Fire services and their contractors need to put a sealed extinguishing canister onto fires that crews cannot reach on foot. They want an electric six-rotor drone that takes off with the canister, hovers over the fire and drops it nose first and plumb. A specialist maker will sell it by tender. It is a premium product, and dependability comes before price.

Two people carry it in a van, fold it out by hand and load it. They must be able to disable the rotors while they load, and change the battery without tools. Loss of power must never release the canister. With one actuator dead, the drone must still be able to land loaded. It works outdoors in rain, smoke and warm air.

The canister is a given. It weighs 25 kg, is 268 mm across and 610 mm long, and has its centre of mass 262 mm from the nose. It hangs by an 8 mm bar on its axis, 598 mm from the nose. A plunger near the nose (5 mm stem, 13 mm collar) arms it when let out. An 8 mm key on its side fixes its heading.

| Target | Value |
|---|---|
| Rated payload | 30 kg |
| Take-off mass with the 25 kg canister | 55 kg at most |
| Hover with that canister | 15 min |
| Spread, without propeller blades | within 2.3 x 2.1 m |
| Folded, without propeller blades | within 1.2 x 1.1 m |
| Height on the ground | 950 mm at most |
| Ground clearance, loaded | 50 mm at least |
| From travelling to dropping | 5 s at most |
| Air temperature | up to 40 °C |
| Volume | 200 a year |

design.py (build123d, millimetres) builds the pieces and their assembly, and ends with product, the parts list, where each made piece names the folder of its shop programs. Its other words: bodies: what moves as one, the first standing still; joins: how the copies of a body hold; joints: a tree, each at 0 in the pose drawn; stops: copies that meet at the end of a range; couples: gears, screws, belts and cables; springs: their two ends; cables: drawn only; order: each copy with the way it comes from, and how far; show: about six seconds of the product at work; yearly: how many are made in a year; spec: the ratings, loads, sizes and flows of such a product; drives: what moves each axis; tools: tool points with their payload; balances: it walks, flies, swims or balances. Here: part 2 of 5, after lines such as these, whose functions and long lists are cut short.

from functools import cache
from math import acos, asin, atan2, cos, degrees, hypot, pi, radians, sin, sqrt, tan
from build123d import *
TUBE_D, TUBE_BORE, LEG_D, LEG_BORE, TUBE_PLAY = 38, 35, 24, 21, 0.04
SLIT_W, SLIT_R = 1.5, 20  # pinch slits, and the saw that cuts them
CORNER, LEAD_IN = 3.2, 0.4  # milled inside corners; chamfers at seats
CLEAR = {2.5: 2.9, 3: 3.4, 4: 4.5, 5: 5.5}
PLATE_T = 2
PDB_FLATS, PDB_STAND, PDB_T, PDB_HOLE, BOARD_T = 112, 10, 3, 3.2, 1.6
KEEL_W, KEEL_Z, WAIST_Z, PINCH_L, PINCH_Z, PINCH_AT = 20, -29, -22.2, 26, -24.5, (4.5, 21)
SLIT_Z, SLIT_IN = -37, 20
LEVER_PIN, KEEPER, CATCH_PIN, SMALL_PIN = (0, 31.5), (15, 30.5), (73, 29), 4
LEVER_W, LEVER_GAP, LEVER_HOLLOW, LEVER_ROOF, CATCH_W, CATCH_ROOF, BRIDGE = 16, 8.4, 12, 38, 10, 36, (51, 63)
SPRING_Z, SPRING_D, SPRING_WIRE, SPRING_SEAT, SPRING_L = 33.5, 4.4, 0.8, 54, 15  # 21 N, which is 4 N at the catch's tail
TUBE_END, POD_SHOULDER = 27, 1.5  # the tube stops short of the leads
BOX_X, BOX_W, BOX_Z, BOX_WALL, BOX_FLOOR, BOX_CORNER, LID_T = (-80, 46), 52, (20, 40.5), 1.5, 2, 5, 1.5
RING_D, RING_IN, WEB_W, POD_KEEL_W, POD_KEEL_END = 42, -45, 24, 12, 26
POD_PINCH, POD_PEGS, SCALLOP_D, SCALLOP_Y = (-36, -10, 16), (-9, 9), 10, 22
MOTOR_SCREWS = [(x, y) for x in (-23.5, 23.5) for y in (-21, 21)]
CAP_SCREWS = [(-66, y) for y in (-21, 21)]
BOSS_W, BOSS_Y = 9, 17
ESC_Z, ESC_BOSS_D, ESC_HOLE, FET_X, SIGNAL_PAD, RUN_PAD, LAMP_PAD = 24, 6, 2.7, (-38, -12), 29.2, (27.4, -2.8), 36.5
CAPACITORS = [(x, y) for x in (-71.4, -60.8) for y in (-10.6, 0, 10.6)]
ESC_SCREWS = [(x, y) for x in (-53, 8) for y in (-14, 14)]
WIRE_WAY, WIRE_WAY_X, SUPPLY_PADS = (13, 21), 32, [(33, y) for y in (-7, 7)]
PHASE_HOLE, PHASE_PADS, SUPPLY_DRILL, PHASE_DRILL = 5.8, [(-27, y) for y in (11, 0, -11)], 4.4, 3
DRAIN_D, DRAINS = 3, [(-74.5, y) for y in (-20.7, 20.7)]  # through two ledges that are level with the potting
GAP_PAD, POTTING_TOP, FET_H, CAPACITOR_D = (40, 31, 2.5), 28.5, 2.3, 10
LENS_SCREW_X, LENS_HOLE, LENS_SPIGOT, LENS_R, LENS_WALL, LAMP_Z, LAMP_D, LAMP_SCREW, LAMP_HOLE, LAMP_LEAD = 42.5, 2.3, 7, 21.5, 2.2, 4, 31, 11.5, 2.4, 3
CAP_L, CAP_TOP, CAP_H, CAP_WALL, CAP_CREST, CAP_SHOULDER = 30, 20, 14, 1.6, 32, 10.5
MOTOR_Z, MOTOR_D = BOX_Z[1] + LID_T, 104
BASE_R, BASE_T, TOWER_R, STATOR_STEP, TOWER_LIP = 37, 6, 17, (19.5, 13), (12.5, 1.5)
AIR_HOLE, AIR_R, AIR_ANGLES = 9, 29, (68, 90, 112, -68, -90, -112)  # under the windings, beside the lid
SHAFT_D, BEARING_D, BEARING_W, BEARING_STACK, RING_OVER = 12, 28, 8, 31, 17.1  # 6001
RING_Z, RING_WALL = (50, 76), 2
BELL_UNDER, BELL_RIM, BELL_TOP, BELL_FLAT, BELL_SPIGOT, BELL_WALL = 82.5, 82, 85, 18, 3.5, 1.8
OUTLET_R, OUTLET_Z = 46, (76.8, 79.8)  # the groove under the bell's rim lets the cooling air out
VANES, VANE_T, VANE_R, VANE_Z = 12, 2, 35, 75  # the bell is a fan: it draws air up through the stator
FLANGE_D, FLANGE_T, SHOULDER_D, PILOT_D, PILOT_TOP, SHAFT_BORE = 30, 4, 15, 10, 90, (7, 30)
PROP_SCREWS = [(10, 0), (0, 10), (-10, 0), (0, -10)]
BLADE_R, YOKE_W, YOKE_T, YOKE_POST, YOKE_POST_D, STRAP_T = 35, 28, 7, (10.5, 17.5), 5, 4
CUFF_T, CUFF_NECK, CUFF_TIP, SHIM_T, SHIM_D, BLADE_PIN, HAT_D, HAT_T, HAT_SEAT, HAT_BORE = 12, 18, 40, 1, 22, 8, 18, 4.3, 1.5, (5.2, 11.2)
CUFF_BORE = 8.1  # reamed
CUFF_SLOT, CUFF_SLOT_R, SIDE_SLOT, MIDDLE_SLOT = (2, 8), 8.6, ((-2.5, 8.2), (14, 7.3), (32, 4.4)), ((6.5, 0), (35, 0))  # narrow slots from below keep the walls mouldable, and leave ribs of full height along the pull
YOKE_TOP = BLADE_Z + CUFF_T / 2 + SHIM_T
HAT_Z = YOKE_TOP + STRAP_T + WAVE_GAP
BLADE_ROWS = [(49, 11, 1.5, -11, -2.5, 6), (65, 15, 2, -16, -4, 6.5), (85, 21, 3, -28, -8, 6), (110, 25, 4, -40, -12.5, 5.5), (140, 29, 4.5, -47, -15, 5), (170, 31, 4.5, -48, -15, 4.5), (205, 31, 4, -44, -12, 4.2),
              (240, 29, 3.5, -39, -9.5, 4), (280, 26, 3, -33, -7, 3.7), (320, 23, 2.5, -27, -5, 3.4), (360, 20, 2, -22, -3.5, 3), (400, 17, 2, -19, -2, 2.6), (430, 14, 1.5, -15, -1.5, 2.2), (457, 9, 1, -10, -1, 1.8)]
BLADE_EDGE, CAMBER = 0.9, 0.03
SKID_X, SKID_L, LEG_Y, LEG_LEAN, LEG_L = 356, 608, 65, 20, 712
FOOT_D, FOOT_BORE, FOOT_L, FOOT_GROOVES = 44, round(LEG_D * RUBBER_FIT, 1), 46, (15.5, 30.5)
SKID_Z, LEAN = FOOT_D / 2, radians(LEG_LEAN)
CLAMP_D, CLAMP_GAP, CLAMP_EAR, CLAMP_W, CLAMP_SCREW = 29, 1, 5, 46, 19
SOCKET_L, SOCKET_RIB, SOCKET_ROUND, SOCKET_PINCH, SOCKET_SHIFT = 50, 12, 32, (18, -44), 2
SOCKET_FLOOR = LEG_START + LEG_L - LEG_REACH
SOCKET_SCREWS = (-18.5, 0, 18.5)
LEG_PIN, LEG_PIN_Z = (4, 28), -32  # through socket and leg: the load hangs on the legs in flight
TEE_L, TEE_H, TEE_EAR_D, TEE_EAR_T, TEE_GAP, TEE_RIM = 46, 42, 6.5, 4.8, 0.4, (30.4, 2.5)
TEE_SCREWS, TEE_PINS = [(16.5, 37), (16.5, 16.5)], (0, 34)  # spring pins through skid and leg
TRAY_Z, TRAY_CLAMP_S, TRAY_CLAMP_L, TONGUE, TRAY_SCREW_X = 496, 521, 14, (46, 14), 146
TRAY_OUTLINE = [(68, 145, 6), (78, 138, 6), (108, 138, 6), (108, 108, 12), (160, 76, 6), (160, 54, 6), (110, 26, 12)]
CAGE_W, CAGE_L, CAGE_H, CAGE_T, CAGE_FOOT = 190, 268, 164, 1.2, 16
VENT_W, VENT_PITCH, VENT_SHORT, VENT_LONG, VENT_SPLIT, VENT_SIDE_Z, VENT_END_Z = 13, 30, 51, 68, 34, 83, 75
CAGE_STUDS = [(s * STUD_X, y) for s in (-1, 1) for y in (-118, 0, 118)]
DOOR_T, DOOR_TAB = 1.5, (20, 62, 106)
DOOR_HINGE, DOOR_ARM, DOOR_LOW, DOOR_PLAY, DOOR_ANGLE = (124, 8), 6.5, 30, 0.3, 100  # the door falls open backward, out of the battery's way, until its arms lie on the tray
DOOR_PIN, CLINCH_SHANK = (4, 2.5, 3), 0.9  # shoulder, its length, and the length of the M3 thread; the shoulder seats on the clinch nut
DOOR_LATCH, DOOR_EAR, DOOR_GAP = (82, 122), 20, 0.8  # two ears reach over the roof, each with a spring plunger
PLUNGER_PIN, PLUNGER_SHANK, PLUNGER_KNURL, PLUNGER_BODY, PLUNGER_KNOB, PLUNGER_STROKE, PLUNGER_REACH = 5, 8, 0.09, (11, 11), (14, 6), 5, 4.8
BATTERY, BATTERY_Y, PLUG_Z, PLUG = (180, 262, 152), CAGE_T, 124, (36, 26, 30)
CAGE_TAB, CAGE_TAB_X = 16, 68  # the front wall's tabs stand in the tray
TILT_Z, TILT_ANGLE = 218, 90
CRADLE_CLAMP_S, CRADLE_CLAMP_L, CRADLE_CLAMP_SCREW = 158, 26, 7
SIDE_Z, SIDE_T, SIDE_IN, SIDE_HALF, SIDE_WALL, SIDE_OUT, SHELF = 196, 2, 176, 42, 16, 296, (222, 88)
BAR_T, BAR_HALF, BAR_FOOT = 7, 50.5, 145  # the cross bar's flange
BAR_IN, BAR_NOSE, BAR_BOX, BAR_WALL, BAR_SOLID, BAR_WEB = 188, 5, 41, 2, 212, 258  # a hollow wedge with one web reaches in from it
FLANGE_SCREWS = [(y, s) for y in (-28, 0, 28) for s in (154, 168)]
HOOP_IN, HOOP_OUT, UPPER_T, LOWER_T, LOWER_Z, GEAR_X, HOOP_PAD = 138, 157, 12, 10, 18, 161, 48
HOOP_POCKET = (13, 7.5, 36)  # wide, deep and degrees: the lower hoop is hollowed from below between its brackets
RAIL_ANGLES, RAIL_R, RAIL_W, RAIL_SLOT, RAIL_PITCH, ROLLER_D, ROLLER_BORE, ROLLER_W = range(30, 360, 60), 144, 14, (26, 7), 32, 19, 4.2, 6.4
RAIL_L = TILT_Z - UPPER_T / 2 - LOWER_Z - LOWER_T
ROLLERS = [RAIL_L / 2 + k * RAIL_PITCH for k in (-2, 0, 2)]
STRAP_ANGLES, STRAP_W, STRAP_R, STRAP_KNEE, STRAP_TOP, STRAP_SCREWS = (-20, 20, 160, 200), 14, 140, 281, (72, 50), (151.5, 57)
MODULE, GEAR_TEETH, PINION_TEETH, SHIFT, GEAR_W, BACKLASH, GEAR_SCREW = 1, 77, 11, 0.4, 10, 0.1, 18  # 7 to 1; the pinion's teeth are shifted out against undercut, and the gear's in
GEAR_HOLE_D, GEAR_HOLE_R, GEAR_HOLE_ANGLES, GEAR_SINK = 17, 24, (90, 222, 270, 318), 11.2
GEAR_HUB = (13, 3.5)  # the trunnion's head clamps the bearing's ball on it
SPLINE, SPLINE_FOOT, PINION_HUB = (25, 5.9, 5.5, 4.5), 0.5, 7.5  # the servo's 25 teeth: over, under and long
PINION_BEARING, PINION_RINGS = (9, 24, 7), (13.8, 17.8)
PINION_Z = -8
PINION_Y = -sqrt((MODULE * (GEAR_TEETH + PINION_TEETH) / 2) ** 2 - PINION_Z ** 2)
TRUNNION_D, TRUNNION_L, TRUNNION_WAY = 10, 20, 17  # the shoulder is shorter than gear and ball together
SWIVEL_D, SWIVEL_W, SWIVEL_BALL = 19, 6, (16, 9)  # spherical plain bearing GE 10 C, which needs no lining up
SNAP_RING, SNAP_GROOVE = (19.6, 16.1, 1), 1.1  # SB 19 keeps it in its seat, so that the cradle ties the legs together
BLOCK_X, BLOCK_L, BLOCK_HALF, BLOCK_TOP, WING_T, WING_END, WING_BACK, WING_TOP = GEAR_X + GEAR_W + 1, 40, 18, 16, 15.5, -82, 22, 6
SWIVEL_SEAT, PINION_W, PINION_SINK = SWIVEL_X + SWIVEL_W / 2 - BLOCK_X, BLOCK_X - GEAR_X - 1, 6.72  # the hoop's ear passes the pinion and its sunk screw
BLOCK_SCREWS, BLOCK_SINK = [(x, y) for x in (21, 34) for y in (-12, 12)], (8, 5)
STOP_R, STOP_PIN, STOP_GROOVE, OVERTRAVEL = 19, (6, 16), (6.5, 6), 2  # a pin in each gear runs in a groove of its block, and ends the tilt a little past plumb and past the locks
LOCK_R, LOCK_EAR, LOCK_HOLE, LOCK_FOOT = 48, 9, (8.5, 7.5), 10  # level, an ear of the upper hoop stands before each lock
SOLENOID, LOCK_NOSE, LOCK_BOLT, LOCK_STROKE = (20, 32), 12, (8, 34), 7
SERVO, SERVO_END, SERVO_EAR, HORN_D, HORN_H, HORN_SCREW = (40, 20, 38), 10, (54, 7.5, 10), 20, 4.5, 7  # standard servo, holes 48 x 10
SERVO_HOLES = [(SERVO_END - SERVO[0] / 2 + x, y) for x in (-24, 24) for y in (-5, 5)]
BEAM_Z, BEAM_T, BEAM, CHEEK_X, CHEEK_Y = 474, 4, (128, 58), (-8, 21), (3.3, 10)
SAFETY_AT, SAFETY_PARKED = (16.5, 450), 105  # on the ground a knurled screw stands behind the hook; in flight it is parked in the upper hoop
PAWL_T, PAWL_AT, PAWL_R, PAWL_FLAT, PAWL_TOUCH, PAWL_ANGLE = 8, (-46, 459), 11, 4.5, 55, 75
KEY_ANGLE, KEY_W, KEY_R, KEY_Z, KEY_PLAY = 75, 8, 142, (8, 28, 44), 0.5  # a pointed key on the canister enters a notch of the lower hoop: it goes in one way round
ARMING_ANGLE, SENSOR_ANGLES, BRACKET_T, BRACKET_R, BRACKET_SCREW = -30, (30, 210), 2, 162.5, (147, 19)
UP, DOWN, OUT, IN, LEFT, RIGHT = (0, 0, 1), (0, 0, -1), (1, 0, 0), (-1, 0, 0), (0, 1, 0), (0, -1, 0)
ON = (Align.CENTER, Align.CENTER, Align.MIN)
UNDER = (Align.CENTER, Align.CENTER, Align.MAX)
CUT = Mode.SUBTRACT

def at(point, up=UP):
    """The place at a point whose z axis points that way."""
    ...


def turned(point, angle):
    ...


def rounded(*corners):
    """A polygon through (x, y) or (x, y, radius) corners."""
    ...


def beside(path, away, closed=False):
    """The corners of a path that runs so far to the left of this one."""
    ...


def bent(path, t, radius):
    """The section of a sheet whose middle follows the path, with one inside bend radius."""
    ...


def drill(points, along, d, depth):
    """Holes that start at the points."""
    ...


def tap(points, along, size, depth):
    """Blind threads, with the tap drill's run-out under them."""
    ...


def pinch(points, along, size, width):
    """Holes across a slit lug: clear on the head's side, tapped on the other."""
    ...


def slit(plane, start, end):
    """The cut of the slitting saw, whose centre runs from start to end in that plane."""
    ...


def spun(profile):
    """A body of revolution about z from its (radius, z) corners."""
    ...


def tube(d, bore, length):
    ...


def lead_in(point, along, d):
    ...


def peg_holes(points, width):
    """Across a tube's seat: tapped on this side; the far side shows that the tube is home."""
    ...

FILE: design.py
def latch_pin_profile():
    """z = 0 under the head; the groove takes a DIN 6799 3.2 clip."""
    r, groove = SMALL_PIN / 2 - 0.02, LEVER_W + 0.1
    return [(0, groove + 1.9), (r - 0.3, groove + 1.9), (r, groove + 1.6), (r, groove + 0.65), (1.6, groove + 0.65), (1.6, groove), (r, groove), (r, 0), (3.75, 0), (3.75, -1.2), (2.95, -2), (0, -2)]


def make_latch_pin():
    return spun(latch_pin_profile())


def make_catch_spring():
    return tube(SPRING_D, SPRING_D - 2 * SPRING_WIRE, SPRING_L)


# ---------------------------------------------------------------- Pod

def box_outline():
    return rounded(*[(x, s * BOX_W / 2, BOX_CORNER) for x, s in zip((BOX_X[0], BOX_X[1], BOX_X[1], BOX_X[0]), (-1, -1, 1, 1))])


def box_room(gap=0, ledges=True):
    """The controller's room, round the screw bosses; up to the potting's top, two ledges fill its inboard corners."""
    y, side = BOX_W / 2 - BOX_WALL, []
    for x in sorted({x for x, _ in MOTOR_SCREWS + CAP_SCREWS}):
        side += [(x - BOSS_W / 2, -y, CORNER - gap), (x - BOSS_W / 2, -BOSS_Y, 3.5 + gap), (x + BOSS_W / 2, -BOSS_Y, 3.5 + gap), (x + BOSS_W / 2, -y, CORNER - gap)]
    side = [(BOX_X[0] + BOX_WALL, -BOSS_Y if ledges else -y, CORNER - gap), *side[2 * ledges:], (BOX_X[1] - BOX_WALL, -y, CORNER - gap)]
    corners = side + [(x, -y, r) for x, y, r in side[::-1]]
    return rounded(*[(*p, c[2]) for p, c in zip(beside(corners, gap, closed=True), corners)])


def pod_ring(keel):
    with BuildSketch() as s:
        Circle(RING_D / 2)
        Rectangle(WEB_W, BOX_Z[0], align=(Align.CENTER, Align.MIN))
        Rectangle(POD_KEEL_W, keel, align=(Align.CENTER, Align.MAX))
    return s.sketch


def make_pod_housing():
    floor = BOX_Z[0] + BOX_FLOOR
    with BuildPart() as p:
        extrude(Plane.YZ.offset(RING_IN) * pod_ring(RING_D / 2), amount=BOX_X[1] - RING_IN)
        with Locations((RING_IN, 0, KEEL_Z)):
            Box(POD_KEEL_END - RING_IN, POD_KEEL_W, 10, align=(Align.MIN, Align.CENTER, Align.MIN))
        drill([(x, SCALLOP_Y * y / abs(y), BOX_Z[0]) for x, y in MOTOR_SCREWS], DOWN, SCALLOP_D, RING_D)  # the motor screws' way in
        extrude(Plane.XY.offset(BOX_Z[0]) * box_outline(), amount=BOX_Z[1] - BOX_Z[0])
        extrude(Plane.XY.offset(floor) * box_room(), amount=BOX_Z[1] - floor, mode=CUT)
        extrude(Plane.XY.offset(POTTING_TOP) * box_room(ledges=False), amount=BOX_Z[1] - POTTING_TOP, mode=CUT)
        drill([(x, y, BOX_Z[0]) for x, y in DRAINS], UP, DRAIN_D, POTTING_TOP - BOX_Z[0])
        with Locations([(x, y, floor) for x, y in ESC_SCREWS]):
            Cylinder(ESC_BOSS_D / 2, ESC_Z - floor, align=ON)
        drill([(RING_IN, 0, 0)], OUT, TUBE_BORE, BOX_X[1] - RING_IN)
        drill([(RING_IN, 0, 0)], OUT, TUBE_D, TUBE_END - RING_IN)
        lead_in((RING_IN, 0, 0), OUT, TUBE_D)
        drill([(BOX_X[1], 0, 0)], IN, TUBE_D, BOX_X[1] - TUBE_END - POD_SHOULDER)
        with BuildSketch(Plane.XY.offset(floor)):
            with Locations((WIRE_WAY_X, 0)):
                RectangleRounded(*WIRE_WAY, CORNER)
        extrude(amount=-12, mode=CUT)
        drill([(x, y, BOX_Z[0]) for x, y in MOTOR_SCREWS], UP, CLEAR[4], BOX_Z[1] - BOX_Z[0])
        drill([(x, y, BOX_Z[0]) for x, y in ESC_SCREWS], UP, 2.5, ESC_Z - BOX_Z[0])
        tap([(x, y, BOX_Z[1]) for x, y in CAP_SCREWS], DOWN, 3, 8)
        pinch([(x, -POD_KEEL_W / 2, PINCH_Z) for x in POD_PINCH], LEFT, 4, POD_KEEL_W)
        peg_holes([(x, -RING_D / 2, 0) for x in POD_PEGS], RING_D)
        drill([(LENS_SCREW_X, 0, -RING_D / 2)], UP, 2, 4)
        slit(Plane.XZ, (RING_IN - SLIT_R, SLIT_Z), (POD_KEEL_END - 6, SLIT_Z))
    return p.part


def make_pod_lid():
    with BuildPart() as p:
        with BuildSketch():
            add(box_outline())
            Circle(BEARING_D / 2 - 2, mode=CUT)  # its rim carries the lower bearing
            with Locations(MOTOR_SCREWS):
                Circle(CLEAR[4] / 2, mode=CUT)
            with Locations(CAP_SCREWS):
                Circle(CLEAR[3] / 2, mode=CUT)
            with Locations(PHASE_PADS):
                Circle(PHASE_HOLE / 2, mode=CUT)
            first, last = Vector(CAPACITORS[0]), Vector(CAPACITORS[-1])
            with Locations((first + last) / 2):
                RectangleRounded(last.X - first.X + CAPACITOR_D + 1, last.Y - first.Y + CAPACITOR_D + 1, 3, mode=CUT)  # the capacitors stand through here
        extrude(amount=LID_T)
    return p.part


def hood(inset):
    """The capacitor hood, or the room in it; z = 0 on the lid."""
    with BuildPart() as p:
        for z, length, lean in ((0, CAP_L, 0), (CAP_H - inset, CAP_TOP + 0.7 * inset, 0.5)):
            with BuildSketch(Plane.XY.offset(z)):
                with Locations((BOX_X[0] + inset + lean, 0)):
                    RectangleRounded(length - 2.2 * inset, BOX_W - 2 * (inset + lean), BOX_CORNER - inset, align=(Align.MIN, Align.CENTER))
        loft(ruled=True)
        with BuildSketch(Plane.XY.offset(CAP_SHOULDER - inset)):
            with Locations([(BOX_X[0], s * (CAP_CREST / 2 - inset + BOX_W / 2)) for s in (-1, 1)]):
                Rectangle(3 * CAP_L, BOX_W)
        extrude(amount=CAP_H, taper=-10, mode=CUT)
        with BuildSketch(Plane.XY.offset(0 if inset else 2)):
            with Locations([(x, y * 1.25) for x, y in CAP_SCREWS]):
                SlotCenterToCenter(CAP_SCREWS[1][1] / 2, 6.4 + 2 * inset, rotation=90)
        extrude(amount=CAP_H, taper=-1.5, mode=CUT)
    return p.part


def make_pod_cap():
    with BuildPart() as p:
        add(hood(0))
        add(hood(CAP_WALL), mode=CUT)
        drill([(x, y, 0) for x, y in CAP_SCREWS], UP, CLEAR[3], 2)
    return p.part


def make_controller_board():
    with BuildPart() as p:
        with BuildSketch():
            add(box_room(0.7))
            for places, d in ((ESC_SCREWS, ESC_HOLE), (SUPPLY_PADS, SUPPLY_DRILL), (PHASE_PADS, PHASE_DRILL)):
                with Locations(places):
                    Circle(d / 2, mode=CUT)
        extrude(amount=BOARD_T)
    return p.part


def motor_base_profile():
    top = BEARING_STACK + TOWER_LIP[1]
    outside = [(BASE_R - 0.5, 0), (BASE_R, 0.5), (BASE_R, BASE_T - 0.5), (BASE_R - 0.5, BASE_T), (STATOR_STEP[0], BASE_T), STATOR_STEP, (TOWER_R - 0.02, STATOR_STEP[1]), (TOWER_R - 0.02, top - 0.5), (TOWER_R - 0.52, top)]
    seat = (BEARING_D - 0.02) / 2  # N7
    inside = [(seat + 0.4, 0), (seat, 0.4), (seat, BEARING_STACK), (TOWER_LIP[0], BEARING_STACK), (TOWER_LIP[0], top)]
    return outside, inside


def make_motor_base():
    outside, inside = motor_base_profile()
    with BuildPart() as p:
        add(spun(outside + inside[::-1]))
        drill([(x, y, 0) for x, y in MOTOR_SCREWS], UP, 4, BASE_T)
        drill([(x, y, 0) for x, y in PHASE_PADS], UP, PHASE_HOLE, BASE_T)
        drill([(*turned((AIR_R, 0), a), 0) for a in AIR_ANGLES], UP, AIR_HOLE, BASE_T)
    return p.part


def make_bearing_spacer():
    return tube(SHOULDER_D, SHAFT_D + 0.2, BEARING_STACK - 2 * BEARING_W)


def shaft_profile():
    """z = 0 on the lid. The journal is a little short, so that the end screw clamps the inner rings."""
    r, under, top, pilot = SHAFT_D / 2, BELL_UNDER - MOTOR_Z, PILOT_TOP - MOTOR_Z, PILOT_D / 2 - 0.01
    return ([(r - 0.5, 0.3), (r, 0.8), (r, BEARING_STACK), (SHOULDER_D / 2, BEARING_STACK), (SHOULDER_D / 2, under - FLANGE_T), (FLANGE_D / 2, under - FLANGE_T)],
            [(pilot - 0.5, top), (pilot, top - 0.5), (pilot, under), (FLANGE_D / 2, under)])


def make_rotor_shaft():
    journal, pilot = shaft_profile()
    with BuildPart() as p:
        add(spun([(0, journal[0][1]), *journal, *pilot[::-1], (0, pilot[0][1])]))
        tap([(0, 0, journal[0][1])], UP, 5, 11)
        drill([(0, 0, pilot[0][1])], DOWN, *SHAFT_BORE)
        drill([(x, y, BELL_UNDER - MOTOR_Z) for x, y in PROP_SCREWS], DOWN, 4, FLANGE_T)
    return p.part


def bell_profile():
    """z = 0 on the shaft's flange."""
    r, seat, step, low = MOTOR_D / 2, MOTOR_D / 2 - RING_WALL - 0.02, RING_Z[1] - BELL_UNDER, RING_Z[1] - BELL_UNDER - BELL_SPIGOT
    spigot = [(seat - 0.4, low), (seat, low + 0.4), (seat, step), (r, step)]
    crown = [(BELL_FLAT, BELL_TOP - BELL_UNDER), (r - 1, BELL_RIM - BELL_UNDER), (r, BELL_RIM - BELL_UNDER - 1)]
    hoop, vanes = seat - BELL_WALL, VANE_Z - BELL_UNDER
    return spigot, crown, [(hoop, low), (hoop, vanes), (VANE_R, vanes), (VANE_R, BELL_RIM - BELL_WALL - BELL_UNDER + 1), (BELL_FLAT, 0), (PILOT_D / 2, 0)]


def fan_passage():
    """Between two vanes, from the edge of the bell's open middle out past the floor of the groove."""
    half, outer = 180 / VANES, bell_profile()[2][0][0]
    with BuildSketch() as s:
        add(rounded(*beside([(0, 0), turned((MOTOR_D, 0), -half), turned((MOTOR_D, 0), half)], VANE_T / 2, closed=True)))
        Circle(outer - 0.2, mode=Mode.INTERSECT)
        fillet(s.vertices().sort_by(Axis.X)[1:], CORNER)
        Circle(VANE_R - 1, mode=CUT)
    return s.sketch


def make_rotor_bell():
    """Its vanes carry the hoop that the magnet ring is bonded to."""
    spigot, crown, room = bell_profile()
    passage, roof = fan_passage(), BELL_RIM - BELL_WALL
    with BuildPart() as p:
        add(spun([*room[::-1], *spigot, *crown[::-1], (PILOT_D / 2, crown[0][1])]))
        with Locations((0, 0, OUTLET_Z[0] - BELL_UNDER)):
            add(tube(MOTOR_D + 2, 2 * OUTLET_R, OUTLET_Z[1] - OUTLET_Z[0]), mode=CUT)
        with BuildSketch(Plane.XY.offset(VANE_Z - BELL_UNDER)):
            with PolarLocations(0, VANES):
                add(passage)
        extrude(amount=roof - VANE_Z, mode=CUT)
        drill([(x, y, 0) for x, y in PROP_SCREWS], UP, CLEAR[4], crown[0][1])
    return p.part


def yoke_posts():
    return [(sx * YOKE_POST[0], sy * YOKE_POST[1]) for sx in (-1, 1) for sy in (-1, 1)]


def make_blade_yoke():
    """The lower clamp plate; its four posts end the blades' swing, and stop short of the upper one."""
    pivots = [(0, s * BLADE_R, YOKE_T) for s in (-1, 1)]
    with BuildPart() as p:
        with BuildSketch():
            SlotCenterToCenter(2 * BLADE_R - 4, YOKE_W, rotation=90)
        extrude(amount=YOKE_T)
        with Locations(yoke_posts()):
            Cylinder(YOKE_POST_D / 2, YOKE_TOP - 0.3 - BELL_TOP, align=ON)
        drill([(0, 0, 0)], UP, PILOT_D, YOKE_T)
        drill([(x, y, 0) for x, y in PROP_SCREWS], UP, CLEAR[4], YOKE_T)
        drill(pivots, DOWN, 5, YOKE_T)
        drill(pivots, DOWN, BLADE_PIN, HAT_SEAT)
    return p.part


def make_blade_plate():
    with BuildPart() as p:
        with BuildSketch() as plan:
            Rectangle(19, 2 * BLADE_R)
            with GridLocations(0, 2 * BLADE_R, 1, 2):
                Circle(12)
            with GridLocations(0, 2 * YOKE_POST[1], 1, 2):
                SlotCenterToCenter(2 * YOKE_POST[0], YOKE_POST_D + 1)
            fillet([v for v in plan.vertices() if abs(abs(v.X) - 9.5) < 0.01], 1)
            with GridLocations(0, 2 * BLADE_R, 1, 2):
                Circle(BLADE_PIN / 2, mode=CUT)
            with Locations(PROP_SCREWS[1::2]):
                Circle(3, mode=CUT)
        extrude(amount=STRAP_T)
    return p.part


def blade_pin_profile():
    """z = 0 under the head; the shank bottoms in the yoke, and a wave washer under the head gives the blade its friction."""
    r, low = BLADE_PIN / 2 - 0.02, BELL_TOP + YOKE_T - HAT_SEAT - HAT_Z
    return [(r - 0.3, low), (r, low + 0.3), (r, 0), (HAT_D / 2, 0), (HAT_D / 2, HAT_T - 2), (HAT_D / 2 - 2, HAT_T)]


def make_blade_pin():
    outside, (bore, sink) = blade_pin_profile(), (d / 2 for d in HAT_BORE)
    return spun([(bore, outside[0][1]), *outside, (sink, HAT_T), (bore, HAT_T - sink + bore)])  # countersunk for ISO 10642 M5


def blade_point(row, hand, s, side):
    """So far back along a section's chord, on its upper face (1), its lower face (-1) or between them; the pivot is at x = 0."""
    radius, ahead, rise, behind, drop, thick = row
    half = thick * 5 * (0.2969 * sqrt(s) - 0.126 * s - 0.3516 * s ** 2 + 0.2843 * s ** 3 - 0.1036 * s ** 4) + s * s * BLADE_EDGE / 2
    return radius - BLADE_R, hand * (ahead + (behind - ahead) * s), rise + (drop - rise) * s + 4 * CAMBER * (ahead - behind) * s * (1 - s) + side * half


def aerofoil(row, hand):
    """One section of a blade, with a blunt trailing edge."""
    steps = (1, 0.8, 0.6, 0.4, 0.2, 0)
    points = [blade_point(row, hand, u * u, 1) for u in steps] + [blade_point(row, hand, u * u, -1) for u in steps[-2::-1]]
    return Face(Wire([Edge.make_spline(points, parameters=list(range(len(points)))), Edge.make_line(points[-1], points[0])]))


@cache
def blade_body(hand):
    with BuildPart() as p:
        loft([aerofoil(row, hand) for row in BLADE_ROWS])
        with BuildSketch():
            Circle(YOKE_W / 2)
            add(rounded((0, -YOKE_W / 2), (CUFF_NECK, -YOKE_W / 2, 20), (CUFF_TIP + 5, 0, 5), (CUFF_NECK, YOKE_W / 2, 20), (0, YOKE_W / 2)))
        extrude(amount=CUFF_T / 2, taper=1.5, both=True)
    return p.part


def cuff_slots():
    wide, deep = CUFF_SLOT
    with BuildPart() as p:
        with BuildSketch(Plane.XY.offset(-CUFF_T / 2)):
            SlotArc(Edge.make_three_point_arc(*SIDE_SLOT), wide)
            mirror(about=Plane.XZ)
            SlotArc(Edge.make_line(*MIDDLE_SLOT), wide)
            SlotArc(Edge.make_circle(CUFF_SLOT_R, start_angle=135, end_angle=225), wide)
        extrude(amount=deep, taper=1)
    return p.part


def make_blade(hand):
    """hand 1 turns anticlockwise, seen from above."""
    with BuildPart() as p:
        add(blade_body(hand))
        add(cuff_slots(), mode=CUT)
        drill([(0, 0, CUFF_T / 2)], DOWN, CUFF_BORE, CUFF_T)
    return p.part


def make_blade_ccw():
    return make_blade(1)


def make_blade_cw():
    return make_blade(-1)


@cache
def lens_room():
    inner = TUBE_D / 2 - LENS_WALL
    with BuildPart() as p:
        add(spun([(0, -LENS_SPIGOT), (inner, -LENS_SPIGOT), (inner - 0.5, 12, 2), (inner - 3.5, 15, 2), (0, 15)]))
        with Locations([(s * LAMP_SCREW, 0, LAMP_Z + BOARD_T) for s in (-1, 1)]):
            Cone(2.3, 2.6, 12, align=ON, mode=CUT)
        with Locations([(s * LAMP_SCREW, 0, LAMP_Z + BOARD_T) for s in (-1, 1)]):
            Cone(0.9, 0.8, 6.5, align=ON)
    return p.part


@cache
def lens_blank():
    """As moulded. z points out along the arm, from the clamp's mouth; -y is down."""
    r = TUBE_D / 2
    with BuildPart() as p:
        add(spun([(0, -LENS_SPIGOT), (r - 0.3, -LENS_SPIGOT), (r - 0.16, 0), (LENS_R, 0), (LENS_R - 0.1, 2), (r, 2), (r - 0.5, 13, 3), (r - 3, 18.5, 2), (11.5, 18.5, 1), (10, 16.8), (6, 17.5, 20), (0, 17.5)]))
        with BuildSketch():
            with PolarLocations(r, 10):
                RectangleRounded(4.4, 3, 1)
        extrude(amount=12.5, taper=2)
        with BuildSketch():
            with Locations((0, -27)):
                RectangleRounded(17, 18, 4)
        extrude(amount=2.5, taper=2)
        with Locations([(s * 4.5, -31, 0) for s in (-1, 1)]):  # eyes for a spray nozzle
            Cone(3.8, 3.5, 10, align=ON)
            Cone(1.5, 1.7, 10, align=ON, mode=CUT)
        add(lens_room(), mode=CUT)
    return p.part


def make_lamp_lens():
    with BuildPart() as p:
        add(lens_blank())
        drill([(0, -TUBE_D / 2, LENS_SCREW_X - BOX_X[1])], LEFT, LENS_HOLE, LENS_WALL + 1)  # the lens screw stands in it as a peg
    return p.part


def make_lamp_board():
    with BuildPart() as p:
        with BuildSketch():
            Circle(LAMP_D / 2)
            with GridLocations(2 * LAMP_SCREW, 0, 2, 1):
                Circle(LAMP_HOLE / 2, mode=CUT)
        extrude(amount=BOARD_T)
    return p.part


# ---------------------------------------------------------------- Landing gear and battery cage

def leg_point(s, out):
    """(x, z) of the point so far up a right leg and so far outboard of its axis."""
    return SKID_X - s * sin(LEAN) + out * cos(LEAN), SKID_Z + s * cos(LEAN) + out * sin(LEAN)


def leg_corner(z, out):
    """The same, by its height."""
    return leg_point((z - SKID_Z - out * sin(LEAN)) / cos(LEAN), out)


LEG_UP = (sin(LEAN), 0, cos(LEAN))  # plumb, in a leg's coordinates


def socket_section():
    with BuildSketch() as s:
        Circle(CLAMP_D / 2)
        Rectangle(SOCKET_RIB, CLAMP_W)
    return s.sketch


def socket_holes():
    return [(SOCKET_SHIFT * cos(LEAN), y, -SOCKET_SHIFT * sin(LEAN)) for y in SOCKET_SCREWS]


def make_leg_socket():
    """z = 0 where the leg's axis meets the lower plate."""
    with BuildPart() as p:
        with Locations((0, 0, -SOCKET_L)):
            Cylinder(CLAMP_D / 2, SOCKET_L + 10, align=ON, rotation=(0, 0, 90))
            Box(SOCKET_RIB, CLAMP_W / 2, SOCKET_L + 10, align=(Align.CENTER, Align.MIN, Align.MIN))
        extrude(Plane.XY.offset(SOCKET_ROUND - SOCKET_L) * socket_section(), amount=SOCKET_L - SOCKET_ROUND + 10)
        split(bisect_by=Plane((0, 0, 0), z_dir=LEG_UP), keep=Keep.BOTTOM)
        drill([(0, 0, -SOCKET_L)], UP, LEG_D, SOCKET_L + SOCKET_FLOOR)
        lead_in((0, 0, -SOCKET_L), UP, LEG_D)
        tap(socket_holes(), -Vector(LEG_UP), 4, 9.5)
        pinch([(SOCKET_RIB / 2, *SOCKET_PINCH)], IN, 3, SOCKET_RIB)
        drill([(CLAMP_D, 0, LEG_PIN_Z)], IN, LEG_PIN[0], 2 * CLAMP_D)
        slit(Plane.YZ, (LEG_D / 2 + SLIT_R - 2, -SOCKET_L - SLIT_R), (LEG_D / 2 + SLIT_R - 2, SOCKET_PINCH[1] + 4))
    return p.part


@cache
def tee_room():
    with BuildPart() as p:
        Cylinder(LEG_D / 2, 2 * TEE_L, rotation=(0, 90, 0))
        with Locations(at((0, 0, 0), LEFT)):
            Cylinder(LEG_D / 2 + 0.02, 2 * TEE_H, align=ON)
    return p.part


def make_tee_half():
    """x along the skid, y up the leg. Turned over, its clear holes face its twin's pilot holes."""
    with BuildPart() as p:
        Cylinder(CLAMP_D / 2, TEE_L, rotation=(0, 90, 0))
        with Locations(at((0, 0, 0), LEFT)):
            Cylinder(CLAMP_D / 2 - 0.2, TEE_H, align=ON)
        with Locations(at((0, TEE_H, 0), RIGHT)):
            Cylinder(TEE_RIM[0] / 2, TEE_RIM[1], align=ON)
        with BuildSketch(Plane.XY.offset(TEE_GAP)):
            with Locations([(0, y) for _, y in TEE_SCREWS]):
                SlotCenterToCenter(2 * TEE_SCREWS[0][0], TEE_EAR_D)
        extrude(amount=TEE_EAR_T - TEE_GAP, taper=2)
        split(bisect_by=Plane.XY.offset(TEE_GAP))
        add(tee_room(), mode=CUT)
        for s, d in ((1, 2.4), (-1, 1.7)):
            drill([(s * x, y, 0) for x, y in TEE_SCREWS], UP, d, TEE_EAR_T)
        drill([(0, y, 0) for y in TEE_PINS], UP, LEG_PIN[0], CLAMP_D)  # opened out with the tubes when the gear is pinned
    return p.part


def make_foot():
    r = FOOT_D / 2
    grooves = [c for z in FOOT_GROOVES for c in ((r, z - 1), (r - 1.5, z - 0.6), (r - 1.5, z + 0.6), (r, z + 1))]
    return spun([(FOOT_BORE / 2, 0), (r, 0, 2), *grooves, (r, FOOT_L, 2), (FOOT_BORE / 2, FOOT_L)])


def saddle(ear, corner=0, tongue=None):
    """Half of a tube clamp, on the +x side of the tube."""
    with BuildSketch() as s:
        Circle(CLAMP_D / 2)
        Rectangle(2 * ear, CLAMP_W)
        if tongue:
            add(rounded((0, -tongue[1] / 2), (tongue[0], -tongue[1] / 2, 5), (tongue[0], tongue[1] / 2, 5), (0, tongue[1] / 2)))
        if corner:
            fillet([v for v in s.vertices() if v.X > 1 and abs(v.Y) > 1 and abs(hypot(v.X, v.Y) - CLAMP_D / 2) < 0.01], corner)
        Circle(LEG_D / 2, mode=CUT)
        split(bisect_by=Plane.YZ.offset(CLAMP_GAP / 2))
    return s.sketch


def tray_seat():
    """The tray's top at its screw, in the coordinates of a tray clamp (x points inboard)."""
    x, z = leg_point(TRAY_CLAMP_S, 0)
    dx, dz = TRAY_SCREW_X - x, TRAY_Z - z
    return Plane((-dx * cos(LEAN) - dz * sin(LEAN), 0, dz * cos(LEAN) - dx * sin(LEAN)), z_dir=(-sin(LEAN), 0, cos(LEAN)))


def make_tray_clamp():
    with BuildPart() as p:
        extrude(saddle(CLAMP_EAR + 1.5, 2.1, TONGUE), amount=TRAY_CLAMP_L / 2, both=True)
        split(bisect_by=tray_seat())
        drill([tray_seat().origin], tray_seat().z_dir, 4, 2 * TRAY_CLAMP_L)
        drill([(0, s * CLAMP_SCREW, 0) for s in (-1, 1)], OUT, 3, CLAMP_EAR + 1.5)
    return p.part


def make_tray_clamp_cap():
    with BuildPart() as p:
        extrude(saddle(CLAMP_EAR, 2.1), amount=TRAY_CLAMP_L / 2, both=True)
        drill([(0, s * CLAMP_SCREW, 0) for s in (-1, 1)], OUT, CLEAR[3], CLAMP_EAR)
    return p.part


def cradle_clamp_holes():
    return [(sy * CLAMP_SCREW, sz * CRADLE_CLAMP_SCREW) for sy in (-1, 1) for sz in (-1, 1)]


def make_cradle_clamp():
    with BuildPart() as p:
        extrude(saddle(CLAMP_EAR), amount=CRADLE_CLAMP_L / 2, both=True)
        drill([(0, y, z) for y, z in cradle_clamp_holes()], OUT, CLEAR[3], CLAMP_EAR)
    return p.part

def vents(rows):
    """Rows of slots along x: two short ones and one long one in turn."""
    with BuildSketch() as s:
        for k in range(rows):
            with Locations([(x, (k - (rows - 1) / 2) * VENT_PITCH) for x in ((0,) if k % 2 else (-VENT_SPLIT, VENT_SPLIT))]):
                SlotOverall(VENT_LONG if k % 2 else VENT_SHORT, VENT_W)
    return s.sketch


def make_battery_tray():
    side = TRAY_OUTLINE + [(x, -y, r) for x, y, r in TRAY_OUTLINE[::-1]]
    with BuildPart() as p:
        with BuildSketch():
            add(rounded(*side, *[(-x, -y, r) for x, y, r in side]))
            with GridLocations(82, VENT_PITCH, 2, 8):
                SlotOverall(VENT_LONG + 2, VENT_W + 9, mode=CUT)
            with Locations([(s * CAGE_TAB_X, (CAGE_T - CAGE_L) / 2) for s in (-1, 1)]):
                Rectangle(CAGE_TAB + 1, CAGE_T + 0.8, mode=CUT)
            with GridLocations(2 * TRAY_SCREW_X, 2 * LEG_Y, 2, 2):
                Circle(CLEAR[4] / 2, mode=CUT)
            with Locations(CAGE_STUDS):
                Circle(CLEAR[3] / 2, mode=CUT)
        extrude(amount=PLATE_T)
    return p.part


def make_battery_cage():
    """z = 0 on the tray."""
    t, x, y, top = CAGE_T, (CAGE_W - CAGE_T) / 2, CAGE_L / 2, CAGE_H - CAGE_T / 2
    foot = CAGE_W / 2 - CAGE_FOOT
    with BuildPart() as p:
        with BuildSketch(Plane.XZ.offset(-y)):
            add(bent([(-foot, t / 2), (-x, t / 2), (-x, top), (x, top), (x, t / 2), (foot, t / 2)], t, t))
        extrude(amount=CAGE_L - 2 * t)
        with BuildSketch(Plane.YZ):
            add(bent([(10 - y, top), (t / 2 - y, top), (t / 2 - y, 0.5)], t, t))
        extrude(amount=CAGE_W / 2 - 2 * t, both=True)
        with Locations([(s * CAGE_TAB_X, t / 2 - y, -PLATE_T) for s in (-1, 1)]):
            Box(CAGE_TAB, t, 2 * PLATE_T, align=ON)
        extrude(Plane.XY.offset(CAGE_H) * vents(7), amount=-t, mode=CUT)
        extrude(Plane((0, 0, VENT_SIDE_Z), x_dir=UP, z_dir=OUT) * vents(7), amount=CAGE_W, both=True, mode=CUT)
        extrude(Plane((0, 0, VENT_END_Z), x_dir=OUT, z_dir=RIGHT) * vents(5), amount=CAGE_L, mode=CUT)
        drill([(x, y, 0) for x, y in CAGE_STUDS], UP, 3, t)
        drill([(-CAGE_W / 2, *DOOR_HINGE)], OUT, 4.2, CAGE_W)  # M3 clinch nuts
        drill([(s * DOOR_LATCH[0], DOOR_LATCH[1], CAGE_H) for s in (-1, 1)], DOWN, PLUNGER_PIN + 0.6, t)
    return p.part


def make_cage_door():
    """Its side returns run down to the hinge; the pads stand close to hinge and ears."""
    t, (hinge_y, hinge_z), (tab, tab_low, tab_top) = DOOR_T, DOOR_HINGE, DOOR_TAB
    x, y, top = CAGE_W / 2 + DOOR_PLAY + t / 2, CAGE_L / 2 + CAGE_T + t / 2, CAGE_H + DOOR_GAP + t / 2
    flat, front = y - 1.5 * t, hinge_y - DOOR_ARM
    shut = lambda back, z: tuple(Vector(*DOOR_HINGE) + Vector(*turned((back, z - hinge_z), DOOR_ANGLE)))[:2]  # a point of the open door
    with BuildPart() as p:
        with BuildSketch(Plane.XY.offset(DOOR_LOW)):
            add(bent([(-x, flat - t), (-x, y), (x, y), (x, flat - t)], t, t))
        extrude(amount=tab_top - DOOR_LOW)
        for side in (-x, x):
            with BuildSketch(Plane.YZ.offset(side)):
                add(rounded((flat, tab_top), (y - tab, tab_top, 1), (y - tab, tab_low, 1), (hinge_y, tab_low, 1), (hinge_y, DOOR_LOW + 10, 10), (front, DOOR_LOW - 5, 10), (front, hinge_z),
                            shut(0, hinge_z - DOOR_ARM), shut(8, 0), shut(16, 0), (flat, DOOR_LOW)))
                with Locations(DOOR_HINGE):
                    Circle(DOOR_ARM)
            extrude(amount=t / 2, both=True)
        with BuildSketch(Plane.XZ.offset(-y)):
            with Locations((0, DOOR_LOW)):
                Rectangle(2 * x - 3 * t, top - 1.5 * t - DOOR_LOW, align=(Align.CENTER, Align.MIN))
        extrude(amount=t / 2, both=True)
        for s in (-1, 1):
            extrude(Plane.YZ.offset(s * DOOR_LATCH[0]) * bent([(y, top - 5 * t), (y, top), (DOOR_LATCH[1] - DOOR_EAR / 2, top)], t, t), amount=DOOR_EAR / 2, both=True)
        with BuildSketch(Plane.XZ.offset(-y)):
            with Locations((0, VENT_END_Z - VENT_PITCH / 2)):
                add(vents(2))
            with Locations((0, PLUG_Z + 20)):
                Rectangle(PLUG[0] + 6, PLUG[2] + 46)
        extrude(amount=t, both=True, mode=CUT)
        drill([(-CAGE_W, *DOOR_HINGE)], OUT, DOOR_PIN[0] + 0.2, 2 * CAGE_W)
        drill([(s * DOOR_LATCH[0], DOOR_LATCH[1], CAGE_H) for s in (-1, 1)], UP, PLUNGER_SHANK, DOOR_GAP + t)
    return p.part


# ---------------------------------------------------------------- Cradle

def bar_flange():
    top = SIDE_Z - SIDE_T
    return [leg_point(BAR_FOOT, CLAMP_EAR), leg_point(BAR_FOOT, CLAMP_EAR + BAR_T), (*leg_corner(top, CLAMP_EAR + BAR_T), SIDE_T), leg_corner(top, CLAMP_EAR)]


def bar_section():
    """The extrusion; x and z are the aircraft's."""
    top, (foot, *outside, head) = SIDE_Z - SIDE_T, bar_flange()
    nose, roof = (BAR_IN, top - BAR_NOSE), top - BAR_WALL
    slope = (foot[1] - nose[1]) / (foot[0] - nose[0])
    floor = lambda x: (x, nose[1] + slope * (x - BAR_IN) + BAR_WALL * hypot(1, slope))
    heel = Vector(*foot) + Vector(*head).sub(foot).normalized() * BAR_WALL / sin(pi / 2 - LEAN + atan2(slope, 1))
    with BuildSketch(Plane.XZ) as s:
        add(rounded((BAR_IN, top), nose, foot, *outside))
        for cell in ([(BAR_SOLID, roof), floor(BAR_SOLID), floor(BAR_WEB), (BAR_WEB, roof)], [(BAR_WEB + BAR_WALL, roof), floor(BAR_WEB + BAR_WALL), (heel.X, heel.Y), leg_corner(roof, CLAMP_EAR)]):
            add(rounded(*[(*corner, BAR_WALL) for corner in cell]), mode=CUT)
    return s.sketch


def make_cross_bar():
    """Joins two legs, and reaches in under the side tray to carry the trunnion block's load and torque; the wedge is cut back to pass between the clamps."""
    with BuildPart() as p:
        extrude(bar_section(), amount=BAR_BOX, both=True)
        with BuildSketch(Plane.XZ):
            add(rounded(*bar_flange()))
        extrude(amount=BAR_HALF, both=True)
        drill([(BLOCK_X + x, y, SIDE_Z - SIDE_T) for x, y in BLOCK_SCREWS], DOWN, 4, 3 * BAR_NOSE)
        drill(flange_points(FLANGE_SCREWS, CLAMP_EAR + BAR_T), LEG_IN, 4, BAR_T + 1)
        drill(flange_points(bar_clamp_holes(), CLAMP_EAR + BAR_T), LEG_IN, CLEAR[3], BAR_T)
    return p.part


LEG_IN = (-cos(LEAN), 0, -sin(LEAN))


def flange_points(holes, out):
    return [(leg_point(s, out)[0], y, leg_point(s, out)[1]) for y, s in holes]


def bar_clamp_holes():
    return [(sy * (LEG_Y - CLAMP_SCREW), CRADLE_CLAMP_S + sz * CRADLE_CLAMP_SCREW) for sy in (-1, 1) for sz in (-1, 1)]


def make_side_tray():
    """A channel with a flange for the cross bar and a shelf under the tilt servo; x and z are the aircraft's."""
    t, z, out, flat = SIDE_T, SIDE_Z - SIDE_T / 2, CLAMP_EAR + BAR_T + SIDE_T / 2, SIDE_HALF - 2 * SIDE_T
    wall, lip = SIDE_HALF - t / 2, SIDE_Z - SIDE_WALL - t
    with BuildPart() as p:
        with BuildSketch(Plane.XZ):
            add(bent([(SIDE_IN, z), leg_corner(z, out), leg_point(BAR_FOOT + 1, out)], t, t))
        extrude(amount=flat, both=True)
        with BuildSketch(Plane.XY.offset(SIDE_Z - t)):
            add(rounded((SIDE_IN, 0), (SIDE_IN, 2 * t - SHELF[1]), (SHELF[0] - 2 * t, 2 * t - SHELF[1]), (SHELF[0] - 2 * t, 0)))
        extrude(amount=t)
        for x0, x1, path in ((SIDE_IN, SIDE_OUT, [(0, z), (wall, z), (wall, SIDE_Z + SIDE_WALL)]), (SHELF[0] + SIDE_WALL + 6, SIDE_OUT, [(0, z), (-wall, z), (-wall, SIDE_Z + SIDE_WALL)]),
                             (SIDE_IN, SHELF[0] - 3 * t, [(0, z), (t / 2 - SHELF[1], z), (t / 2 - SHELF[1], lip)])):
            extrude(Plane.YZ.offset(x0) * bent(path, t, t), amount=x1 - x0)
        extrude(Plane.XZ.offset(SIDE_HALF + 4) * bent([(SIDE_IN, z), (SHELF[0] - t / 2, z), (SHELF[0] - t / 2, lip)], t, t), amount=SHELF[1] - 3 * t - SIDE_HALF - 4)
        with Locations((SIDE_IN, 0, z)):
            Box(2 * (BAR_IN - SIDE_IN), 2 * (LOCK_FOOT + 5), t, mode=CUT)  # the block's foot passes here
        drill(flange_points(FLANGE_SCREWS, out + t / 2), LEG_IN, CLEAR[4], t)
        drill([(BLOCK_X + x, y, SIDE_Z) for x, y in BLOCK_SCREWS], DOWN, CLEAR[4], t)
        drill([(x, -SIDE_HALF, SIDE_Z + 10) for x in (236, 261, 286)], LEFT, 3.2, 2 * SIDE_HALF)  # for cable ties
        drill([(211, SIDE_HALF, SIDE_Z + 10)], RIGHT, 3.2, t)
        drill([(x, -SHELF[1], lip + 6) for x in (186, 206)], LEFT, 3.2, t)
        drill([(SHELF[0], y, lip + 6) for y in (-73, -55)], IN, 3.2, t)
    return p.part


def tilt_servo_holes():
    return [(PINION_Y + x, PINION_Z + z) for x, z in SERVO_HOLES]


def servo_seat():
    """The middle of the tilt servo's pocket, on its floor."""
    return WING_T - SERVO_EAR[1] - 1, PINION_Y + SERVO_END - SERVO[0] / 2, PINION_Z


def make_trunnion_block():
    """x = 0 on its inboard face, on the tilt axis. It holds the bearings of trunnion and pinion at the gears' centre distance, the servo in its wing and the lock in its foot."""
    low, foot = SIDE_Z - TILT_Z, -LOCK_R - LOCK_FOOT
    swing = TILT_ANGLE / 2 + OVERTRAVEL - degrees((STOP_GROOVE[0] - STOP_PIN[0]) / 2 / STOP_R)
    with BuildPart() as p:
        with BuildSketch(Plane.YZ):
            add(rounded((-BLOCK_HALF, low), (BLOCK_HALF, low), (BLOCK_HALF, BLOCK_TOP, 2), (-BLOCK_HALF, BLOCK_TOP, 2)))
        extrude(amount=BLOCK_L)
        with BuildSketch(Plane.YZ):
            add(rounded((WING_END, low), (-LOCK_FOOT, low, 4.2), (-LOCK_FOOT, foot, 9), (LOCK_FOOT, foot, 9), (LOCK_FOOT, low, 4.2), (WING_BACK, low), (WING_BACK, -8, 6), (BLOCK_HALF, 0, 12),
                        (BLOCK_HALF, BLOCK_TOP - 2), (-BLOCK_HALF, BLOCK_TOP - 2), (-BLOCK_HALF, WING_TOP, 4.2), (WING_END, WING_TOP, 3)))
        extrude(amount=WING_T)
        with BuildSketch(Plane.YZ.offset(servo_seat()[0])):
            with Locations(servo_seat()[1:]):
                RectangleRounded(SERVO[0] + 0.6, SERVO[1] + 0.6, 2.1)
        extrude(amount=WING_T, mode=CUT)
        with BuildSketch(Plane.YZ):
            SlotArc(Edge.make_circle(STOP_R, start_angle=270 - swing, end_angle=270 + swing), STOP_GROOVE[0])
        extrude(amount=STOP_GROOVE[1], mode=CUT)
        drill([(0, 0, 0)], OUT, TRUNNION_WAY, BLOCK_L)
        for centre, d, deep in (((0, 0, 0), SWIVEL_D, SWIVEL_SEAT), ((0, PINION_Y, PINION_Z), *PINION_BEARING[1:])):
            drill([centre], OUT, d - 0.02, deep)
            lead_in(centre, OUT, d - 0.02)
        drill([(SWIVEL_SEAT - SWIVEL_W, 0, 0)], IN, SNAP_RING[0], SNAP_GROOVE)
        drill([(0, 0, -LOCK_R)], OUT, LOCK_NOSE, WING_T)
        tap([(WING_T, y, z) for y, z in tilt_servo_holes()], IN, 3, 8.5)
        for d, deep in (BLOCK_SINK, (CLEAR[4], BLOCK_TOP - low)):
            drill([(x, y, BLOCK_TOP) for x, y in BLOCK_SCREWS], DOWN, d, deep)
    return p.part


def gear_outline(teeth, shift):
    """Involute teeth, 20 degrees, with one on +x."""
    pitch = MODULE * teeth / 2
    base, root, tip = pitch * cos(radians(20)), pitch + (shift - 1.25) * MODULE, pitch + (shift + 1) * MODULE
    involute = lambda r: tan(acos(min(base / r, 1))) - acos(min(base / r, 1))
    half = lambda r: degrees(((pi * MODULE - BACKLASH) / 4 + shift * MODULE * tan(radians(20))) / pitch + involute(pitch) - involute(r))
    radii, edges = [root + (tip - root) * k / 4 for k in range(5)], []
    for a in (360 * k / teeth for k in range(teeth)):
        rise, fall = ([turned((r, 0), a + s * half(r)) for r in radii] for s in (-1, 1))
        edges += [Edge.make_spline([Vector(*q) for q in rise]), Edge.make_three_point_arc(rise[-1], turned((tip, 0), a), fall[-1]), Edge.make_spline([Vector(*q) for q in fall[::-1]]),
                  Edge.make_three_point_arc(fall[0], turned((root, 0), a + 180 / teeth), turned((root, 0), a + 360 / teeth - half(root)))]
    return Face(Wire(edges))


def stop_points():
    """The stop pin takes the first in the right gear and the second in the left; y points down."""
    return [turned((STOP_R, 0), 90 + s * TILT_ANGLE / 2) for s in (1, -1)]


def make_tilt_gear():
    screws = [(s * GEAR_SCREW, 0, GEAR_W) for s in (-1, 1)]
    with BuildPart() as p:
        extrude(gear_outline(GEAR_TEETH, -SHIFT), amount=GEAR_W)
        Cylinder(GEAR_HUB[0] / 2, GEAR_W + GEAR_HUB[1], align=ON)
        drill([(0, 0, 0)], UP, TRUNNION_D, GEAR_W + GEAR_HUB[1])
        drill(screws, DOWN, CLEAR[5], GEAR_W)
        with Locations(screws):
            Cone(0, GEAR_SINK / 2, GEAR_SINK / 2, align=UNDER, mode=CUT)
        drill([(x, y, 0) for x, y in stop_points()], UP, STOP_PIN[0] - 0.02, GEAR_W)
        drill([(*turned((GEAR_HOLE_R, 0), a), 0) for a in GEAR_HOLE_ANGLES], UP, GEAR_HOLE_D, GEAR_W)
    return p.part


def horn_holes(depth):
    drill([(s * HORN_SCREW, 0, 0) for s in (-1, 1)], UP, CLEAR[3], depth)


def spline_points():
    teeth, over, under, _ = SPLINE
    return [turned(((over, under)[k % 2] / 2, 0), 180 * k / teeth) for k in range(2 * teeth)]


def pinion_hub_profile():
    """z = 0 on the teeth's outboard face, which is the shoulder; the journal runs in the wing's bearing, and is thinner than the teeth's roots."""
    r = PINION_BEARING[0] / 2 - 0.01
    return [(r - LEAD_IN, -PINION_HUB), (r, LEAD_IN - PINION_HUB), (r, 0)]


def make_tilt_pinion():
    with BuildPart() as p:
        extrude(gear_outline(PINION_TEETH, SHIFT), amount=PINION_W)
        add(spun([(0, -PINION_HUB), *pinion_hub_profile(), (0, 0)]))
        drill([(0, 0, -PINION_HUB)], UP, CLEAR[3], PINION_W + PINION_HUB)
        with Locations((0, 0, PINION_W)):
            Cone(0, PINION_SINK / 2, PINION_SINK / 2, align=UNDER, mode=CUT)
        drill([(0, 0, -PINION_HUB)], UP, SPLINE[2] - 0.1, SPLINE[3] + 1.5)  # room for the rotary broach's chips
        extrude(Plane.XY.offset(-PINION_HUB) * rounded(*spline_points()), amount=SPLINE[3], mode=CUT)
    return p.part


def rail_points():
    return [turned((RAIL_R, 0), a) for a in RAIL_ANGLES]


def strap_points(r):
    return [turned((r, 0), a) for a in STRAP_ANGLES]


def bracket_points(angles=(ARMING_ANGLE, *SENSOR_ANGLES)):
    return [turned((BRACKET_SCREW[0], s * BRACKET_SCREW[1]), a) for a in angles for s in (-1, 1)]


def safety_point():
    return turned(((HOOP_IN + HOOP_OUT) / 2, 0), SAFETY_PARKED)


def make_upper_hoop():
    """z = 0 on the tilt axis."""
    with BuildPart() as p:
        with BuildSketch() as plan:
            Circle(HOOP_OUT)
            with Locations((0, -HOOP_PAD / 2)):
                Rectangle(2 * GEAR_X, HOOP_PAD / 2 + LOCK_R + LOCK_EAR, align=(Align.CENTER, Align.MIN))
            fillet([v for v in plan.vertices() if abs(v.Y) > 1 and abs(hypot(v.X, v.Y) - HOOP_OUT) < 0.01], 6)
            Circle(HOOP_IN, mode=CUT)
        extrude(amount=UPPER_T / 2, both=True)
        drill([(x, y, UPPER_T / 2) for x, y in rail_points()], DOWN, CLEAR[4], UPPER_T)
        drill([(x, y, UPPER_T / 2) for x, y in (*strap_points(STRAP_SCREWS[0]), safety_point())], DOWN, 4, UPPER_T)
        for s in (1, -1):
            tap([(s * GEAR_X, 0, 0)], (-s, 0, 0), 8, 16)
            tap([(s * GEAR_X, y, 0) for y in (-GEAR_SCREW, GEAR_SCREW)], (-s, 0, 0), 5, 14)
            drill([(s * GEAR_X, LOCK_R, 0)], (-s, 0, 0), *LOCK_HOLE)
    return p.part


def hoop_pockets():
    """From and to, in degrees; the hoop stays solid at the key's notch."""
    spans = [(a + (RAIL_ANGLES.step - HOOP_POCKET[2]) / 2, a + (RAIL_ANGLES.step + HOOP_POCKET[2]) / 2) for a in RAIL_ANGLES]
    return [(start, KEY_ANGLE - 7 if start < KEY_ANGLE < end else end) for start, end in spans]


def make_lower_hoop():
    with BuildPart() as p:
        add(tube(2 * HOOP_OUT, 2 * HOOP_IN, LOWER_T))
        with BuildSketch(Plane.XY.rotated((0, 0, KEY_ANGLE))):
            RectangleRounded(2 * (KEY_R + 1.5), KEY_W + KEY_PLAY, 1)
            split(bisect_by=Plane.YZ)
        extrude(amount=LOWER_T, mode=CUT)
        with BuildSketch():
            for start, end in hoop_pockets():
                SlotArc(Edge.make_circle((HOOP_IN + HOOP_OUT) / 2, start_angle=start, end_angle=end), HOOP_POCKET[0])
        extrude(amount=HOOP_POCKET[1], mode=CUT)
        drill([(x, y, 0) for x, y in rail_points() + bracket_points(RAIL_ANGLES)], UP, CLEAR[4], LOWER_T)
    return p.part


def make_roller_rail():
    with BuildPart() as p:
        Box(RAIL_W, RAIL_W, RAIL_L, align=ON)
        with BuildSketch(Plane.YZ):
            with Locations((0, RAIL_L / 2)), GridLocations(0, RAIL_PITCH, 1, 5):
                SlotOverall(*RAIL_SLOT, rotation=90)
        extrude(amount=RAIL_W, both=True, mode=CUT)
        drill([(0, -RAIL_W / 2, z) for z in ROLLERS], LEFT, 4.1, RAIL_W)
        tap([(0, 0, 0)], UP, 4, 9.5)
        tap([(0, 0, RAIL_L)], DOWN, 4, 9.5)
    return p.part


def roller_profile():
    r = ROLLER_D / 2
    return [(r - 0.8, ROLLER_W), (r, ROLLER_W - 0.8), (r, 0.8), (r - 0.8, 0)]


def make_roller():
    return spun([(ROLLER_BORE / 2, ROLLER_W), *roller_profile(), (ROLLER_BORE / 2, 0)])


def make_strap():
    """From the upper hoop to the release beam; x is the distance from the canister's axis, z the aircraft's."""
    foot, top = TILT_Z + (UPPER_T + STRAP_T) / 2, BEAM_Z + BEAM_T + STRAP_T / 2
    with BuildPart() as p:
        with BuildSketch(Plane.XZ):
            add(bent([(HOOP_OUT + 1, foot), (STRAP_R, foot), (STRAP_R, STRAP_KNEE), (STRAP_TOP[0], top), (STRAP_TOP[1], top)], STRAP_T, 5))
        extrude(amount=STRAP_W / 2, both=True)
        drill([(x, 0, z + STRAP_T / 2) for x, z in zip(STRAP_SCREWS, (foot, top))], DOWN, CLEAR[4], STRAP_T)
    return p.part


def release_servo_holes():
    return [(PAWL_AT[0] - x, PAWL_AT[1] + z - BEAM_Z) for x, z in SERVO_HOLES]


RELEASE_EAR_Y = PAWL_T / 2 + HORN_H + SERVO_EAR[2]
